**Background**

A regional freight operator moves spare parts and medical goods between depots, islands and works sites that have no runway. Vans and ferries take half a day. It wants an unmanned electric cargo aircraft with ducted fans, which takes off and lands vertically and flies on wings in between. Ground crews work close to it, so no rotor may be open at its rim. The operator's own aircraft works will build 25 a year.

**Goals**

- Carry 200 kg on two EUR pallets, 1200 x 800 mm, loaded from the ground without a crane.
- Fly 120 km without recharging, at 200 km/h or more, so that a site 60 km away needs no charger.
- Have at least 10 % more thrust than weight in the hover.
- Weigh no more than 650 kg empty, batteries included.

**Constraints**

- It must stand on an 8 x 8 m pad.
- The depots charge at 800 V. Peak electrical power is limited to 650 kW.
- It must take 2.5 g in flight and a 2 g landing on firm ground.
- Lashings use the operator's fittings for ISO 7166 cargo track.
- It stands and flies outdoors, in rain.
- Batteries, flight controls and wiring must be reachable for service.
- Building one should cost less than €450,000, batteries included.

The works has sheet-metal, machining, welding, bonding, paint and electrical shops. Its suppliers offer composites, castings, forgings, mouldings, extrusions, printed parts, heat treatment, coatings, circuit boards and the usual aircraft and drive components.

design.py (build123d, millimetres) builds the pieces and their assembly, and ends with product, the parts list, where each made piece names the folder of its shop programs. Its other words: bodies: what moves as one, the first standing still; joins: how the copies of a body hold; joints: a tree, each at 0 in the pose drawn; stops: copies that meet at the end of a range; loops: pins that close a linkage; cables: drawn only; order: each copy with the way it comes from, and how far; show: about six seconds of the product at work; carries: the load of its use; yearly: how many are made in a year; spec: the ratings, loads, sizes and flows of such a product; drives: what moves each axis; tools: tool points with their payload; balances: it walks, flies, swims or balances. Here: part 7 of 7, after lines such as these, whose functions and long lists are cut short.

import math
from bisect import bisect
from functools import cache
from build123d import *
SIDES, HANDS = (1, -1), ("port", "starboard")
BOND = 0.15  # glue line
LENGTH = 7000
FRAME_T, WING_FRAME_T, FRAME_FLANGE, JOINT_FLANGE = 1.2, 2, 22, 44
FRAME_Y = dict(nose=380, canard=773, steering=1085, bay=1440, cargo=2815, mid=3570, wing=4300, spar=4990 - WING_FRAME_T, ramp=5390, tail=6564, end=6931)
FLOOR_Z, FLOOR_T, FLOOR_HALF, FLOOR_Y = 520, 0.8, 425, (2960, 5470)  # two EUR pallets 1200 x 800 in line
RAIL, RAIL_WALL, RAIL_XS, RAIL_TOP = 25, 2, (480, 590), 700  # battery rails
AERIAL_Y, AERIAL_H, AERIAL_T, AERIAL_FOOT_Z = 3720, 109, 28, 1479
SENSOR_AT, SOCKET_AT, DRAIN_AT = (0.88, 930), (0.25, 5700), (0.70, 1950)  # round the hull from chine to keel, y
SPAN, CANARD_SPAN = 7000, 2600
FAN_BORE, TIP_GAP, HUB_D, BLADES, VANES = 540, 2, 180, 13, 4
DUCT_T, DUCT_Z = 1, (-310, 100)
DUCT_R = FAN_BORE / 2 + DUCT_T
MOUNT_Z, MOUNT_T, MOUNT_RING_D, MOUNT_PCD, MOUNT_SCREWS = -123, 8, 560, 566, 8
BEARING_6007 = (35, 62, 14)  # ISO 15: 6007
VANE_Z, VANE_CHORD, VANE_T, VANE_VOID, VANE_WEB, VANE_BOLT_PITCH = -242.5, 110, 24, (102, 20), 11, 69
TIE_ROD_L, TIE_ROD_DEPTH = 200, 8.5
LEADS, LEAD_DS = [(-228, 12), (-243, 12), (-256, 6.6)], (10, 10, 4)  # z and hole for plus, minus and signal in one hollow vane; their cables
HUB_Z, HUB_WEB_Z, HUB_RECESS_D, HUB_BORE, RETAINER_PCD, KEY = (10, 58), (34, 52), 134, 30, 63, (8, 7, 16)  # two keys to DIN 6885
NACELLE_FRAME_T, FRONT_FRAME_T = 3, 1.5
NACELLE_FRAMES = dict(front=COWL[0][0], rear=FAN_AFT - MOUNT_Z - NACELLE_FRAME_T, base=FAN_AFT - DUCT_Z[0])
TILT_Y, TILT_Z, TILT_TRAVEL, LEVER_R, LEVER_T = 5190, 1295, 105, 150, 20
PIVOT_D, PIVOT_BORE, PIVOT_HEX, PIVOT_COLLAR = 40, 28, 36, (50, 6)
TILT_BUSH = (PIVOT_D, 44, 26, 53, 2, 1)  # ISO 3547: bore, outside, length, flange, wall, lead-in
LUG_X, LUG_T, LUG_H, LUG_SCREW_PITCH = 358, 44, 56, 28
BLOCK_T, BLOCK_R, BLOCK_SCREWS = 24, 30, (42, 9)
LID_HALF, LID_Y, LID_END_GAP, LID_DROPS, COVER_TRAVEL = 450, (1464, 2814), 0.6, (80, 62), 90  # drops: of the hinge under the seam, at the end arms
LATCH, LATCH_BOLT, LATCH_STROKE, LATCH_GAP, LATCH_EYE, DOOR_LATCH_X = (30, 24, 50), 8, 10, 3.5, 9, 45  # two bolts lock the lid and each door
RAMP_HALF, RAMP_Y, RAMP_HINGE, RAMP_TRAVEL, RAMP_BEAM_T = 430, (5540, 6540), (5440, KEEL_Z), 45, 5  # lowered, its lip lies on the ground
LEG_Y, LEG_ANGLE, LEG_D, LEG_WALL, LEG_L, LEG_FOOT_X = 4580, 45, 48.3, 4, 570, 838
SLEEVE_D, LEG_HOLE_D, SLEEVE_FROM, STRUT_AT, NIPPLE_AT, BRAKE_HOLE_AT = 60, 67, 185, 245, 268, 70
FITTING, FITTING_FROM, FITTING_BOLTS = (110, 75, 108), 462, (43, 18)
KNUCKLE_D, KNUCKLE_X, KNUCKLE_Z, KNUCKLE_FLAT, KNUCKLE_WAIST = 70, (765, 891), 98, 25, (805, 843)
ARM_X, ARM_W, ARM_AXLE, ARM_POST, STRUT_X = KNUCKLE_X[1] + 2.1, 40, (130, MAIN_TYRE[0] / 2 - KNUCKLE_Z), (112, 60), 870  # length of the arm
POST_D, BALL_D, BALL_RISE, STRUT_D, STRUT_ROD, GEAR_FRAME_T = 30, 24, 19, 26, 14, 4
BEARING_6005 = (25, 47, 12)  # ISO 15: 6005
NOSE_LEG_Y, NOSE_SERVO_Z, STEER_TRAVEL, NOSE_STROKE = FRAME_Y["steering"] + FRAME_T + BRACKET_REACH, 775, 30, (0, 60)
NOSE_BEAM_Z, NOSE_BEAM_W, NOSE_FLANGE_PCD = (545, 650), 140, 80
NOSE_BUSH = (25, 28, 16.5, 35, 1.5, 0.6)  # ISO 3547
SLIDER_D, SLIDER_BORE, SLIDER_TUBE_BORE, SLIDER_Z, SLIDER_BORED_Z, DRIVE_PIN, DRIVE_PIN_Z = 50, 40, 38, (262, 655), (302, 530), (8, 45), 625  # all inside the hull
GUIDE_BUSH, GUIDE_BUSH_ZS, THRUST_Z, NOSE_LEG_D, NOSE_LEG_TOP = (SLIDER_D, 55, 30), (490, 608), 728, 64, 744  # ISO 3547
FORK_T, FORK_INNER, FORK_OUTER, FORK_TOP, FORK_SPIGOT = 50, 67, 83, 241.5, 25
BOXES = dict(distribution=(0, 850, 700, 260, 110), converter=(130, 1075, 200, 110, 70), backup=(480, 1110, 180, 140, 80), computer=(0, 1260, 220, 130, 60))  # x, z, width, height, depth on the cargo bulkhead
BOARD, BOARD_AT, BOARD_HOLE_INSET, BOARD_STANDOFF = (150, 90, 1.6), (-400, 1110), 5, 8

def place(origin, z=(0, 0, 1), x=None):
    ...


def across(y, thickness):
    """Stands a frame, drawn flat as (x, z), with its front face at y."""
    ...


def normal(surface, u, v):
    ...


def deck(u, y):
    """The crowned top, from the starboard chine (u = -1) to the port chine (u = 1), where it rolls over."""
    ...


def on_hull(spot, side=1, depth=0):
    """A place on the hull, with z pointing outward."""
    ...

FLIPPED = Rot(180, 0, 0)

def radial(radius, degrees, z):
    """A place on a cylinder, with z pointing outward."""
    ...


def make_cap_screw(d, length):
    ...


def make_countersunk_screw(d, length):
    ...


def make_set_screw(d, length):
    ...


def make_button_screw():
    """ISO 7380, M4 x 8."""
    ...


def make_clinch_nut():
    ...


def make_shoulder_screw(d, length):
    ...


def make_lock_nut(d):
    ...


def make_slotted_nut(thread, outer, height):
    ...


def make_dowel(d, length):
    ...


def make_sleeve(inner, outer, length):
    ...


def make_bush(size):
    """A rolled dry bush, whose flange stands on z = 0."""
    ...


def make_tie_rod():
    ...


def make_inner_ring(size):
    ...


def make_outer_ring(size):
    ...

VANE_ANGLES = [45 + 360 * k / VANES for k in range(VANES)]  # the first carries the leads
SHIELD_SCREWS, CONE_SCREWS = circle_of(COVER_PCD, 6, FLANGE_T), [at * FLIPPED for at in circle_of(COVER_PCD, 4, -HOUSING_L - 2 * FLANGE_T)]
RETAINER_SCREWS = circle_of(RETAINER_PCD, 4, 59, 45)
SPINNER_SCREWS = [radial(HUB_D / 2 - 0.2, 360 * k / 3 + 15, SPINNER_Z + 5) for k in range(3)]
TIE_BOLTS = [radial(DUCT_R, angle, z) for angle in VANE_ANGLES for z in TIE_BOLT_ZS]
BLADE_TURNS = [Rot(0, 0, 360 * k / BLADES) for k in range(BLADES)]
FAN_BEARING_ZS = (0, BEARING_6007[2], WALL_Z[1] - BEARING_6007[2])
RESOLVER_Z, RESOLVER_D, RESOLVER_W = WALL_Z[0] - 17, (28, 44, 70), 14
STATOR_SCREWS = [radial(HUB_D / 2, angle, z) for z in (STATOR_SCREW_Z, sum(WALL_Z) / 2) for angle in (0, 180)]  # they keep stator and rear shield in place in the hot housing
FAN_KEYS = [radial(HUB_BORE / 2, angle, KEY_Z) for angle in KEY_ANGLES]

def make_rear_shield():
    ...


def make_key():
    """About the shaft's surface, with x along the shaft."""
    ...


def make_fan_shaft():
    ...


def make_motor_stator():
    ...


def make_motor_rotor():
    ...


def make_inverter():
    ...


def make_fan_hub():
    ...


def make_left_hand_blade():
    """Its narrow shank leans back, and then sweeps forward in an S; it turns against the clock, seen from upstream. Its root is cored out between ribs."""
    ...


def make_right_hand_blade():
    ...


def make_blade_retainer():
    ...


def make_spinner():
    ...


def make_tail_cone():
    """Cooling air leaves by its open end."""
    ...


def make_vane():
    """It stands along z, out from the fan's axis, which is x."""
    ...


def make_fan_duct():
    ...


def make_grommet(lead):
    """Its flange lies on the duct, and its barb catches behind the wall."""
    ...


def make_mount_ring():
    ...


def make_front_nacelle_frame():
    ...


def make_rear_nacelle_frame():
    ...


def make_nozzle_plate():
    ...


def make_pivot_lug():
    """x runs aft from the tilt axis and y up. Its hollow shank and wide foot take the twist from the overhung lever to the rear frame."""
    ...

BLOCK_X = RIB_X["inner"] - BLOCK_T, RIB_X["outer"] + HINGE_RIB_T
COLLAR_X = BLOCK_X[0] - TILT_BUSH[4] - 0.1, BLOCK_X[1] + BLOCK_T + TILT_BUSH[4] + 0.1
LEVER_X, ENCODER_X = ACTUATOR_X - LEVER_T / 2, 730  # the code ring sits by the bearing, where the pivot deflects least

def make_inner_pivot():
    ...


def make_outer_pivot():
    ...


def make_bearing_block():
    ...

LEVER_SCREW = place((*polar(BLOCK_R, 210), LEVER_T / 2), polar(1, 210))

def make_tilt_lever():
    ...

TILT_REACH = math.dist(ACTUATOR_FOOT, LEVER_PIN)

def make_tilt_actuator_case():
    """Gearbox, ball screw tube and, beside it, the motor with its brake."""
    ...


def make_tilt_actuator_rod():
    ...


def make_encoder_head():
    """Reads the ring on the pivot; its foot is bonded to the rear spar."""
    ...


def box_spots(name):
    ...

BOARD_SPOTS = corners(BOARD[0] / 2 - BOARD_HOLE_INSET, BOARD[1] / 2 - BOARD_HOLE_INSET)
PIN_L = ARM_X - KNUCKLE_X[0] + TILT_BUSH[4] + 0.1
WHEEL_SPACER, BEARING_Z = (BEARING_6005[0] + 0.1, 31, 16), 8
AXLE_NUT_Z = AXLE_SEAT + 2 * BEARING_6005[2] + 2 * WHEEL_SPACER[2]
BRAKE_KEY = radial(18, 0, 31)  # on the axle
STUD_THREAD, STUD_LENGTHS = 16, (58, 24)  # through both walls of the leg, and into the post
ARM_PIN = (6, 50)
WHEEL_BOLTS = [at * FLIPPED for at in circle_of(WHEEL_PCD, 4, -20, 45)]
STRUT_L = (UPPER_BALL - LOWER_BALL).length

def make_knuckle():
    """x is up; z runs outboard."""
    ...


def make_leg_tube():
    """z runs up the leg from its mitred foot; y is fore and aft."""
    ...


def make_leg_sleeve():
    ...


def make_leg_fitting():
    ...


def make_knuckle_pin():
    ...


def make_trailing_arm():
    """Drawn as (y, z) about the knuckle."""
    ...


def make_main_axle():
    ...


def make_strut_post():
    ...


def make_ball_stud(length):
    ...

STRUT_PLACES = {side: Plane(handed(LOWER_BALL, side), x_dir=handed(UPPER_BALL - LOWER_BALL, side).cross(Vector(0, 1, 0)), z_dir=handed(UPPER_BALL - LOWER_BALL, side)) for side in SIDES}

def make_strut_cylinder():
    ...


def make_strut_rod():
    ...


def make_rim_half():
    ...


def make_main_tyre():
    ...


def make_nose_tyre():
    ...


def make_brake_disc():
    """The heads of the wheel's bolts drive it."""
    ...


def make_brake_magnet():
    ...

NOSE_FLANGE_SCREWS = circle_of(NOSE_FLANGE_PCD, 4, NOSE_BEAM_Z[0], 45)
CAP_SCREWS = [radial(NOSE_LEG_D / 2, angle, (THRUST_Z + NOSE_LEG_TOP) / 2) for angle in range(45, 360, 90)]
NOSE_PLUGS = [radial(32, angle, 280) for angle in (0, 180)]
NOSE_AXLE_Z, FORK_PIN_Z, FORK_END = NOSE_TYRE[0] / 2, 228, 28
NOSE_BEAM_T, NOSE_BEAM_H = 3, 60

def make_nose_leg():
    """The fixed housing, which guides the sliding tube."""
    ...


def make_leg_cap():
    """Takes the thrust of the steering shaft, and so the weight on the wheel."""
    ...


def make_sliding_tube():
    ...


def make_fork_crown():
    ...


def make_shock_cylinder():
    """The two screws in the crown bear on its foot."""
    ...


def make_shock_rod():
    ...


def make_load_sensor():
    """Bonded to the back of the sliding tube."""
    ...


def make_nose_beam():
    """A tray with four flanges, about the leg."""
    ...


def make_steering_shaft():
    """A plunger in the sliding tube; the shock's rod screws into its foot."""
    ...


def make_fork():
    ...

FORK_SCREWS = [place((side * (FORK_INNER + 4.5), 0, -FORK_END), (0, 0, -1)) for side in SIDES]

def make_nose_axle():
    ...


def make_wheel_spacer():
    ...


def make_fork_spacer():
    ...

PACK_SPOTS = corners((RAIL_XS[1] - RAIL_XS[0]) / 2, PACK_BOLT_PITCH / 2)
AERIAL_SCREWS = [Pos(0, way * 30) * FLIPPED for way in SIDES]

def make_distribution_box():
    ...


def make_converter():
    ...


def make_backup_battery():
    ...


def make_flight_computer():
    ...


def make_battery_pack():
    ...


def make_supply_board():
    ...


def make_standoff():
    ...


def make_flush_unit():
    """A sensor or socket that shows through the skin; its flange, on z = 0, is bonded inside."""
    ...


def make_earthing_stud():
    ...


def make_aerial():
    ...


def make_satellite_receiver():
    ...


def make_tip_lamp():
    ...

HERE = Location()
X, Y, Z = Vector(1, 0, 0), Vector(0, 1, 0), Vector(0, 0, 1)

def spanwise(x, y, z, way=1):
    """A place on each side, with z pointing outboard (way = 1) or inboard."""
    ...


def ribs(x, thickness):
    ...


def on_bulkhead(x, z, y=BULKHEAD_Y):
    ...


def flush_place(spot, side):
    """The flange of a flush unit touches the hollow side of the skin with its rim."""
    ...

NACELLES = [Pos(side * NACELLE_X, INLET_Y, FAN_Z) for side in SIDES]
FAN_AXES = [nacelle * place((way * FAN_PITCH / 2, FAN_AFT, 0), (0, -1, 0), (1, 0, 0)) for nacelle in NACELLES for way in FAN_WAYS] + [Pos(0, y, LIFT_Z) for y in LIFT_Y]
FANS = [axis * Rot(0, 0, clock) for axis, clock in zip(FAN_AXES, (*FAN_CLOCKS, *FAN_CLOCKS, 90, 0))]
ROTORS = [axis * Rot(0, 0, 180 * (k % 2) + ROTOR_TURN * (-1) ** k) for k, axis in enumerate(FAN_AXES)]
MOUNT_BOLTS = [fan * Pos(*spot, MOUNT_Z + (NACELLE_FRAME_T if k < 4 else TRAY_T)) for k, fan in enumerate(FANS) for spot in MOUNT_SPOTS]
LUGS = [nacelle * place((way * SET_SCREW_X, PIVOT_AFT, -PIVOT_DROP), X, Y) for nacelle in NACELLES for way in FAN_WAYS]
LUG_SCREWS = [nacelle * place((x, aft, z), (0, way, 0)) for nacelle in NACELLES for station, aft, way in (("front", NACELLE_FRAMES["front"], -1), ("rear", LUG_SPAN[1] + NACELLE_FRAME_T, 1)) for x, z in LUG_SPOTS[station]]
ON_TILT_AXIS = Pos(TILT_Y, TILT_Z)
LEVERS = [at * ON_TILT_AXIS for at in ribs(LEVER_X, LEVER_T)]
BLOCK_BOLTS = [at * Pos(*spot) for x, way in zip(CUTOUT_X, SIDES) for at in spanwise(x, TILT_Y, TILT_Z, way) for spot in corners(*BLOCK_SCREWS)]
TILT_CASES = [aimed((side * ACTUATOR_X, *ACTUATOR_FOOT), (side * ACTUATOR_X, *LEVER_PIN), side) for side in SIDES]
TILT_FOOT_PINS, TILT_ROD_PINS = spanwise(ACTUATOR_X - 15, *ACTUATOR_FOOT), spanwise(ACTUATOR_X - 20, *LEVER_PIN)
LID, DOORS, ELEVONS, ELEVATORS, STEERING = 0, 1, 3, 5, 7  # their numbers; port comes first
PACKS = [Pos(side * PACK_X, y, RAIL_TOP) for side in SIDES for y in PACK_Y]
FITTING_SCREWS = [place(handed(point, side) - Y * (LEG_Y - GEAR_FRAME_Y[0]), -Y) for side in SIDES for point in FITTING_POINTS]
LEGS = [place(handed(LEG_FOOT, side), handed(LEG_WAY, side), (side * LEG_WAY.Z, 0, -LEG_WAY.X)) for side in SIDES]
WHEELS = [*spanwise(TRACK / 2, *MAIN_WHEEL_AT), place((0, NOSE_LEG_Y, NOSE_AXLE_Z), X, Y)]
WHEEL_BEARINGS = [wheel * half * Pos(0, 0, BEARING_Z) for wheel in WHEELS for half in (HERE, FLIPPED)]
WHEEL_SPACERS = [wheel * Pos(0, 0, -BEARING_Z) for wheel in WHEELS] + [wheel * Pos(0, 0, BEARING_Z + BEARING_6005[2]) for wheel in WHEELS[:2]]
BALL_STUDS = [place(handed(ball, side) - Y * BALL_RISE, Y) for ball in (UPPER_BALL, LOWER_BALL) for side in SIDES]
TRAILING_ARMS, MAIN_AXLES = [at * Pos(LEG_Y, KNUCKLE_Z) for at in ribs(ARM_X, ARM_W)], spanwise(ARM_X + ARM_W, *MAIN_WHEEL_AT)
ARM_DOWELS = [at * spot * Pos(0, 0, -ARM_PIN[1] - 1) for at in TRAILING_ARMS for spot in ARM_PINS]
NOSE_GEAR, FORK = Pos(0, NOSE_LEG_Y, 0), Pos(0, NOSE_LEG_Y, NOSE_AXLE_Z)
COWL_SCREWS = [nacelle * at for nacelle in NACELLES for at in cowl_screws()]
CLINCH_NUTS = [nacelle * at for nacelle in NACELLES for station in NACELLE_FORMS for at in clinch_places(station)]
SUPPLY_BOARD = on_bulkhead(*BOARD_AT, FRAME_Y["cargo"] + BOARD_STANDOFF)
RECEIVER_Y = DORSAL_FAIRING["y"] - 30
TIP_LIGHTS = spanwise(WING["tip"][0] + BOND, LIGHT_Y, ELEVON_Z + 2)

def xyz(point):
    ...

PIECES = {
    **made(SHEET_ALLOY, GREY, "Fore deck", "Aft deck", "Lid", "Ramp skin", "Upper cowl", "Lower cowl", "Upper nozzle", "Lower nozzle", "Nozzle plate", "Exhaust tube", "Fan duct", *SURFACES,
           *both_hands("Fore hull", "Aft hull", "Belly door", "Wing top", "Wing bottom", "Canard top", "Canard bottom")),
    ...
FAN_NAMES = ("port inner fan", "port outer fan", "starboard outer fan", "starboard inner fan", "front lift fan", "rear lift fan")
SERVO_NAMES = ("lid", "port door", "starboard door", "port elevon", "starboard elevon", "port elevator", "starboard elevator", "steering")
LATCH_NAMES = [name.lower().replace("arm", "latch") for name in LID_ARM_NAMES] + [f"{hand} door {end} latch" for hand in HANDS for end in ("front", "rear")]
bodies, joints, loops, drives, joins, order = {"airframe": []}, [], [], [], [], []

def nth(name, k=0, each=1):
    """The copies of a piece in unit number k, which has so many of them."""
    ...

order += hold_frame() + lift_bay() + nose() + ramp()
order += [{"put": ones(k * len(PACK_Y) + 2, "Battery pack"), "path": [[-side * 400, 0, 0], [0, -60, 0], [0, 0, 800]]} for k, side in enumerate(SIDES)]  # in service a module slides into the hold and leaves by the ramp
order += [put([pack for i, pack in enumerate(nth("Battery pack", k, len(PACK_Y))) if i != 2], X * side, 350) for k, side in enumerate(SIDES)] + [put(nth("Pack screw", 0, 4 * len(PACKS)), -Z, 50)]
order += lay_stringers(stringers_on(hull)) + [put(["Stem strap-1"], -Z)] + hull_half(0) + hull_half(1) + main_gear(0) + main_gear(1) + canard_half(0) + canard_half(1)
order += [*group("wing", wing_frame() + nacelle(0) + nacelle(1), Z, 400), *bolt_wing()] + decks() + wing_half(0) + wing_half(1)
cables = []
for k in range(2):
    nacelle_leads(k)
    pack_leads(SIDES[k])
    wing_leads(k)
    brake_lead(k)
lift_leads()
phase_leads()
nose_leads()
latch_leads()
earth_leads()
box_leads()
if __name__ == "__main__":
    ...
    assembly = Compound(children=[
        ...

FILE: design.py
        *[at * make_rear_shield() for at in FANS],  # Rear shield
        *[at * spot * make_cap_screw(4, 12) for at in FANS for spot in SHIELD_SCREWS],  # Shield screw
        *[at * make_fan_shaft() for at in ROTORS],  # Fan shaft
        *[at * spot * make_key() for at in ROTORS for spot in FAN_KEYS],  # Fan key
        *[at * Pos(0, 0, HUB_WEB_Z[1]) * make_slotted_nut(HUB_BORE, 45, 7) for at in ROTORS],  # Shaft nut
        *[at * Pos(0, 0, z) * make_inner_ring(BEARING_6007) for at in ROTORS for z in FAN_BEARING_ZS],  # Fan bearing inner
        *[at * Pos(0, 0, z) * make_outer_ring(BEARING_6007) for at in FANS for z in FAN_BEARING_ZS],  # Fan bearing outer
        *[at * make_motor_stator() for at in FANS],  # Motor stator
        *[at * spot * make_set_screw(6, 12) for at in FANS for spot in STATOR_SCREWS],  # Stator screw
        *[at * make_motor_rotor() for at in ROTORS],  # Motor rotor
        *[at * Pos(0, 0, RESOLVER_Z + 1) * make_sleeve(*RESOLVER_D[:2], RESOLVER_W) for at in ROTORS],  # Resolver rotor
        *[at * Pos(0, 0, RESOLVER_Z) * make_sleeve(RESOLVER_D[1] + 1, RESOLVER_D[2], RESOLVER_W) for at in FANS],  # Resolver stator
        *[at * make_inverter() for at in FANS],  # Inverter
        *[at * make_fan_hub() for at in ROTORS],  # Fan hub
        *[at * spot * make_left_hand_blade() for at in ROTORS[::2] for spot in BLADE_TURNS],  # Left-hand blade
        *[at * spot * make_right_hand_blade() for at in ROTORS[1::2] for spot in BLADE_TURNS],  # Right-hand blade
        *[at * make_blade_retainer() for at in ROTORS],  # Blade retainer
        *[at * spot * make_cap_screw(5, 20) for at in ROTORS for spot in RETAINER_SCREWS],  # Retainer screw
        *[at * make_spinner() for at in ROTORS],  # Spinner
        *[at * spot * make_countersunk_screw(4, 12) for at in ROTORS for spot in SPINNER_SCREWS],  # Spinner screw
        *[at * make_tail_cone() for at in FANS],  # Tail cone
        *[at * spot * make_cap_screw(4, 16) for at in FANS for spot in CONE_SCREWS],  # Cone screw
        *[at * radial(0, angle, VANE_Z) * make_vane() for at in FANS for angle in VANE_ANGLES],  # Vane
        *[at * spot * Pos(0, 0, HUB_D / 2 - TIE_ROD_DEPTH + TIE_ROD_L - DUCT_R) * make_tie_rod() for at in FANS for spot in TIE_BOLTS],  # Tie rod
        *[at * spot * make_lock_nut(6) for at in FANS for spot in TIE_BOLTS],  # Tie nut
        *[at * radial(DUCT_R, VANE_ANGLES[0], z) * make_grommet(0) for at in FANS for z, _ in LEADS[:2]],  # Power grommet
        *[at * radial(DUCT_R, VANE_ANGLES[0], LEADS[2][0]) * make_grommet(2) for at in FANS],  # Signal grommet
        *[at * make_fan_duct() for at in FANS],  # Fan duct
        *[at * Pos(0, 0, MOUNT_Z - MOUNT_T) * make_mount_ring() for at in FANS],  # Mount ring
        *[at * make_cap_screw(6, 10) for at in MOUNT_BOLTS],  # Mount screw
        *[at * across(NACELLE_FRAMES["front"], FRONT_FRAME_T) * make_front_nacelle_frame() for at in NACELLES],  # Front nacelle frame
        *[at * across(NACELLE_FRAMES["rear"], NACELLE_FRAME_T) * make_rear_nacelle_frame() for at in NACELLES],  # Rear nacelle frame
        *[at * across(NACELLE_FRAMES["base"], FRAME_T) * make_nozzle_plate() for at in NACELLES],  # Nozzle plate
        *[at * make_clinch_nut() for at in CLINCH_NUTS],  # Cowl nut
        *[at * make_button_screw() for at in COWL_SCREWS],  # Cowl screw
        *[at * make_pivot_lug() for at in LUGS],  # Pivot lug
        *[at * make_cap_screw(8, 16) for at in LUG_SCREWS],  # Lug screw
        *[at * place((0, -LUG_H / 2, 0), -Y) * make_set_screw(8, 10) for at in LUGS],  # Lug set screw
        *[at * make_inner_pivot() for at in spanwise(COLLAR_X[0], TILT_Y, TILT_Z)],  # Inner pivot
        *[at * make_outer_pivot() for at in spanwise(COLLAR_X[1], TILT_Y, TILT_Z, -1)],  # Outer pivot
        *[at * ON_TILT_AXIS * make_bearing_block() for x in BLOCK_X for at in ribs(x, BLOCK_T)],  # Bearing block
        *[at * make_countersunk_screw(6, 25) for at in BLOCK_BOLTS],  # Block screw
        *[at * make_bush(TILT_BUSH) for at in spanwise(BLOCK_X[0], TILT_Y, TILT_Z, -1) + spanwise(BLOCK_X[1] + BLOCK_T, TILT_Y, TILT_Z)],  # Tilt bush
        *[at * make_tilt_lever() for at in LEVERS],  # Tilt lever
        *[at * LEVER_SCREW * make_set_screw(8, 12) for at in LEVERS],  # Lever set screw
        *[at * make_tilt_actuator_case() for at in TILT_CASES],  # Tilt actuator
        *[at * Pos(0, 0, TILT_REACH) * make_tilt_actuator_rod() for at in TILT_CASES],  # Tilt actuator rod
        *[at * make_shoulder_screw(12, 30) for at in TILT_FOOT_PINS],  # Tilt foot pin
        *[at * make_shoulder_screw(12, 40) for at in TILT_ROD_PINS],  # Tilt rod pin
        *[at * FLIPPED * make_lock_nut(10) for at in TILT_FOOT_PINS + TILT_ROD_PINS],  # Tilt pin nut
        *[at * make_sleeve(PIVOT_D, 52, 10) for at in spanwise(ENCODER_X, TILT_Y, TILT_Z)],  # Encoder ring
        *[at * ON_TILT_AXIS * make_encoder_head() for at in ribs(ENCODER_X - 1, 12)],  # Encoder head
        *[at * Pos(0, 0, FITTING_FROM) * make_leg_fitting() for at in LEGS],  # Leg fitting
        *[at * make_cap_screw(10, 100) for at in FITTING_SCREWS],  # Fitting screw
        *[at * Pos(0, 0, -FITTING[1] - 2 * GEAR_FRAME_T) * FLIPPED * make_lock_nut(10) for at in FITTING_SCREWS],  # Fitting nut
        *[at * make_leg_tube() for at in LEGS],  # Leg tube
        *[at * make_leg_sleeve() for at in LEGS],  # Leg sleeve
        *[at * radial(SLEEVE_D / 2, 0, NIPPLE_AT) * make_cap_screw(6, 5) for at in LEGS],  # Sleeve plug
        *[place((side * KNUCKLE_X[0], LEG_Y, KNUCKLE_Z), (side, 0, 0), Z) * make_knuckle() for side in SIDES],  # Knuckle
        *[at * make_bush(TILT_BUSH) for at in spanwise(KNUCKLE_X[0], LEG_Y, KNUCKLE_Z, -1) + spanwise(KNUCKLE_X[1], LEG_Y, KNUCKLE_Z)],  # Knuckle bush
        *[at * make_knuckle_pin() for at in spanwise(ARM_X - PIN_L, LEG_Y, KNUCKLE_Z)],  # Knuckle pin
        *[at * make_trailing_arm() for at in TRAILING_ARMS],  # Trailing arm
        *[at * make_dowel(*ARM_PIN) for at in ARM_DOWELS],  # Arm pin
        *[at * BRAKE_KEY * make_key() for at in MAIN_AXLES],  # Brake key
        *[at * make_main_axle() for at in MAIN_AXLES],  # Main axle
        *[at * make_strut_post() for at in spanwise(ARM_X, LEG_Y + ARM_POST[0], KNUCKLE_Z + ARM_POST[1])],  # Strut post
        *[at * make_ball_stud(STUD_LENGTHS[0]) for at in BALL_STUDS[:2]],  # Upper ball stud
        *[at * make_ball_stud(STUD_LENGTHS[1]) for at in BALL_STUDS[2:]],  # Lower ball stud
        *[Location(STRUT_PLACES[side]) * Pos(0, 0, STRUT_L) * make_strut_cylinder() for side in SIDES],  # Strut cylinder
        *[Location(STRUT_PLACES[side]) * make_strut_rod() for side in SIDES],  # Strut rod
        *[at * spot * make_rim_half() for at in WHEELS for spot in (HERE, FLIPPED)],  # Rim half
        *[at * spot * make_cap_screw(6, 50) for at in WHEELS for spot in WHEEL_BOLTS],  # Wheel screw
        *[at * spot * Pos(0, 0, -40) * FLIPPED * make_lock_nut(6) for at in WHEELS for spot in WHEEL_BOLTS],  # Wheel nut
        *[at * make_main_tyre() for at in WHEELS[:2]],  # Main tyre
        WHEELS[2] * make_nose_tyre(),  # Nose tyre-1
        *[at * make_inner_ring(BEARING_6005) for at in WHEEL_BEARINGS],  # Wheel bearing inner
        *[at * make_outer_ring(BEARING_6005) for at in WHEEL_BEARINGS],  # Wheel bearing outer
        *[at * make_wheel_spacer() for at in WHEEL_SPACERS],  # Wheel spacer
        *[at * Pos(0, 0, AXLE_NUT_Z) * make_slotted_nut(20, 32, 10) for at in MAIN_AXLES],  # Axle nut
        *[at * make_brake_disc() for at in WHEELS[:2]],  # Brake disc
        *[at * make_brake_magnet() for at in WHEELS[:2]],  # Brake magnet
        *[NOSE_GEAR * Pos(0, 0, z) * make_nose_beam() for z in NOSE_BEAM_Z],  # Nose beam
        NOSE_GEAR * make_nose_leg(),  # Nose leg-1
        *[NOSE_GEAR * at * Pos(0, 0, NOSE_BEAM_T) * make_cap_screw(8, 20) for at in NOSE_FLANGE_SCREWS],  # Flange screw
        *[NOSE_GEAR * Pos(0, 0, z) * make_sleeve(GUIDE_BUSH[0] + 0.04, *GUIDE_BUSH[1:]) for z in GUIDE_BUSH_ZS],  # Guide bush
        NOSE_GEAR * make_leg_cap(),  # Leg cap-1
        *[NOSE_GEAR * at * make_cap_screw(6, 14) for at in CAP_SCREWS],  # Cap screw
        NOSE_GEAR * make_sliding_tube(),  # Sliding tube-1
        NOSE_GEAR * place((0, -DRIVE_PIN[1] / 2, DRIVE_PIN_Z), Y) * make_dowel(*DRIVE_PIN),  # Drive pin-1
        NOSE_GEAR * make_shock_cylinder(),  # Shock cylinder-1
        NOSE_GEAR * make_shock_rod(),  # Shock rod-1
        NOSE_GEAR * make_load_sensor(),  # Load sensor-1
        NOSE_GEAR * make_fork_crown(),  # Fork crown-1
        *[NOSE_GEAR * at * Pos(0, 0, 1.95) * make_cap_screw(6, 14) for at in NOSE_PLUGS],  # Collar screw
        NOSE_GEAR * Pos(0, 0, THRUST_Z) * FLIPPED * make_bush(NOSE_BUSH),  # Steering bush-1
        NOSE_GEAR * make_steering_shaft(),  # Steering shaft-1
        FORK * make_fork(),  # Fork-1
        NOSE_GEAR * place((0, -FORK_T / 2, FORK_PIN_Z), Y) * make_dowel(6, FORK_T),  # Fork pin-1
        WHEELS[2] * make_nose_axle(),  # Nose axle-1
        *[WHEELS[2] * half * Pos(0, 0, BEARING_Z + BEARING_6005[2]) * make_fork_spacer() for half in (HERE, FLIPPED)],  # Fork spacer
        *[FORK * at * Pos(0, 0, 12 + 12.49 - FORK_END) * make_set_screw(6, 12) for at in FORK_SCREWS],  # Axle set screw
        *[at * make_battery_pack() for at in PACKS],  # Battery pack
        *[at * Pos(*spot, -RAIL_WALL) * FLIPPED * make_cap_screw(8, 16) for at in PACKS for spot in PACK_SPOTS],  # Pack screw
        on_bulkhead(*BOXES["distribution"][:2]) * make_distribution_box(),  # Distribution box-1
        *[on_bulkhead(side * BOXES["converter"][0], BOXES["converter"][1]) * make_converter() for side in SIDES],  # Converter
        on_bulkhead(*BOXES["backup"][:2]) * make_backup_battery(),  # Backup battery-1
        on_bulkhead(*BOXES["computer"][:2]) * make_flight_computer(),  # Flight computer-1
        *[place((x, FRAME_Y["cargo"], z), -Y) * make_cap_screw(5, 12) for name in BOXES for x, z in box_spots(name)],  # Box screw
        SUPPLY_BOARD * make_supply_board(),  # Supply board-1
        *[SUPPLY_BOARD * Pos(*spot, -BOARD_STANDOFF) * make_standoff() for spot in BOARD_SPOTS],  # Standoff
        *[SUPPLY_BOARD * Pos(*spot, BOARD[2]) * make_cap_screw(3, 6) for spot in BOARD_SPOTS],  # Board screw
        flush_place(SENSOR_AT, 1) * make_flush_unit(),  # Landing camera-1
        flush_place(SENSOR_AT, -1) * make_flush_unit(),  # Radar altimeter-1
        flush_place(SOCKET_AT, 1) * make_flush_unit(),  # Arming plug-1
        flush_place(SOCKET_AT, -1) * make_flush_unit(),  # Charge socket-1
        *[on_hull(DRAIN_AT, side, -BOND) * make_earthing_stud() for side in SIDES],  # Earthing stud
        Pos(0, AERIAL_Y, AERIAL_FOOT_Z) * make_aerial(),  # Aerial-1
        *[Pos(0, AERIAL_Y, AERIAL_FOOT_Z - 3) * at * make_cap_screw(4, 10) for at in AERIAL_SCREWS],  # Aerial screw
        place(deck(0, RECEIVER_Y) + normal(deck, 0, RECEIVER_Y) * BOND, normal(deck, 0, RECEIVER_Y)) * make_satellite_receiver(),  # Satellite receiver-1
        *[at * make_tip_lamp() for at in TIP_LIGHTS],  # Tip lamp
    ])

COVERS = dict.fromkeys(SERVO_NAMES[:ELEVONS], COVER_TRAVEL)
TILTS = [f"{hand} tilt" for hand in HANDS]
product = {
    "name": "Cargo eVTOL with six ducted fans",
    "yearly": 25,
    "pieces": PIECES, "bodies": bodies, "joins": joins, "joints": joints, "loops": loops, "drives": drives, "cables": cables, "order": order,
    "stops": [{"joint": "ramp", "at": 0, "between": ["Ramp beam-1", "Ramp stop-1"]}, *[{"joint": "nose shock", "at": end, "between": ["Sliding tube-1", "Drive pin-1"]} for end in NOSE_STROKE]],
    "tools": [{"on": "Floor-1", "at": [0, sum(FLOOR_Y) / 2, FLOOR_Z + FLOOR_T], "payload_kg": 200}],
    "carries": [{"on": nth("Cargo track", 0, 2), "newtons": 2000}],
    "balances": True,
    "show": [{"move": {"ramp": RAMP_TRAVEL, "steering": 25, "nose shock": 30, **dict.fromkeys(LATCH_NAMES, LATCH_STROKE)}, "seconds": 0.9},
             {"move": {"ramp": 0, "steering": 0, "nose shock": 0, **COVERS, **dict.fromkeys(TILTS, 90)}, "seconds": 1.4},
             {"move": dict.fromkeys(FAN_NAMES, 1080), "seconds": 1.2, "steady": True},
             {"move": {**dict.fromkeys(FAN_NAMES, 2520), **dict.fromkeys(TILTS, 0), **dict.fromkeys(COVERS, 0)}, "seconds": 1.6, "steady": True},
             {"move": {**dict.fromkeys(FAN_NAMES[:4], 3330), **dict.fromkeys(LATCH_NAMES, 0),
                       "port elevon": 18, "starboard elevon": -18, "port elevator": -15, "starboard elevator": -15}, "seconds": 0.9, "steady": True}],
    # As drawn it takes off at about 945 kg. In the hover a lift fan gives 1.6 kN (7200 rpm, 103 N m) and a wing fan 1.5 kN (6900 rpm, 95 N m); 1.2 times the weight takes 7900 rpm and 124 N m.
    # In cruise the centre of gravity lies near the neutral point, so the flight computer must steady it. The gear is sized for a landing at 2 g.
    "spec": {"size": [SPAN, LENGTH, None], "grams": 650000, "volts": 800, "watts": 650000,
             "flows": [{"of": "air", "bar": 0.06, "in": xyz((FANS[k] * Pos(200, 0, DUCT_Z[1])).position), "out": xyz((FANS[k] * Pos(200, 0, DUCT_Z[0])).position), "bore": 20} for k in (0, 4)]},
}
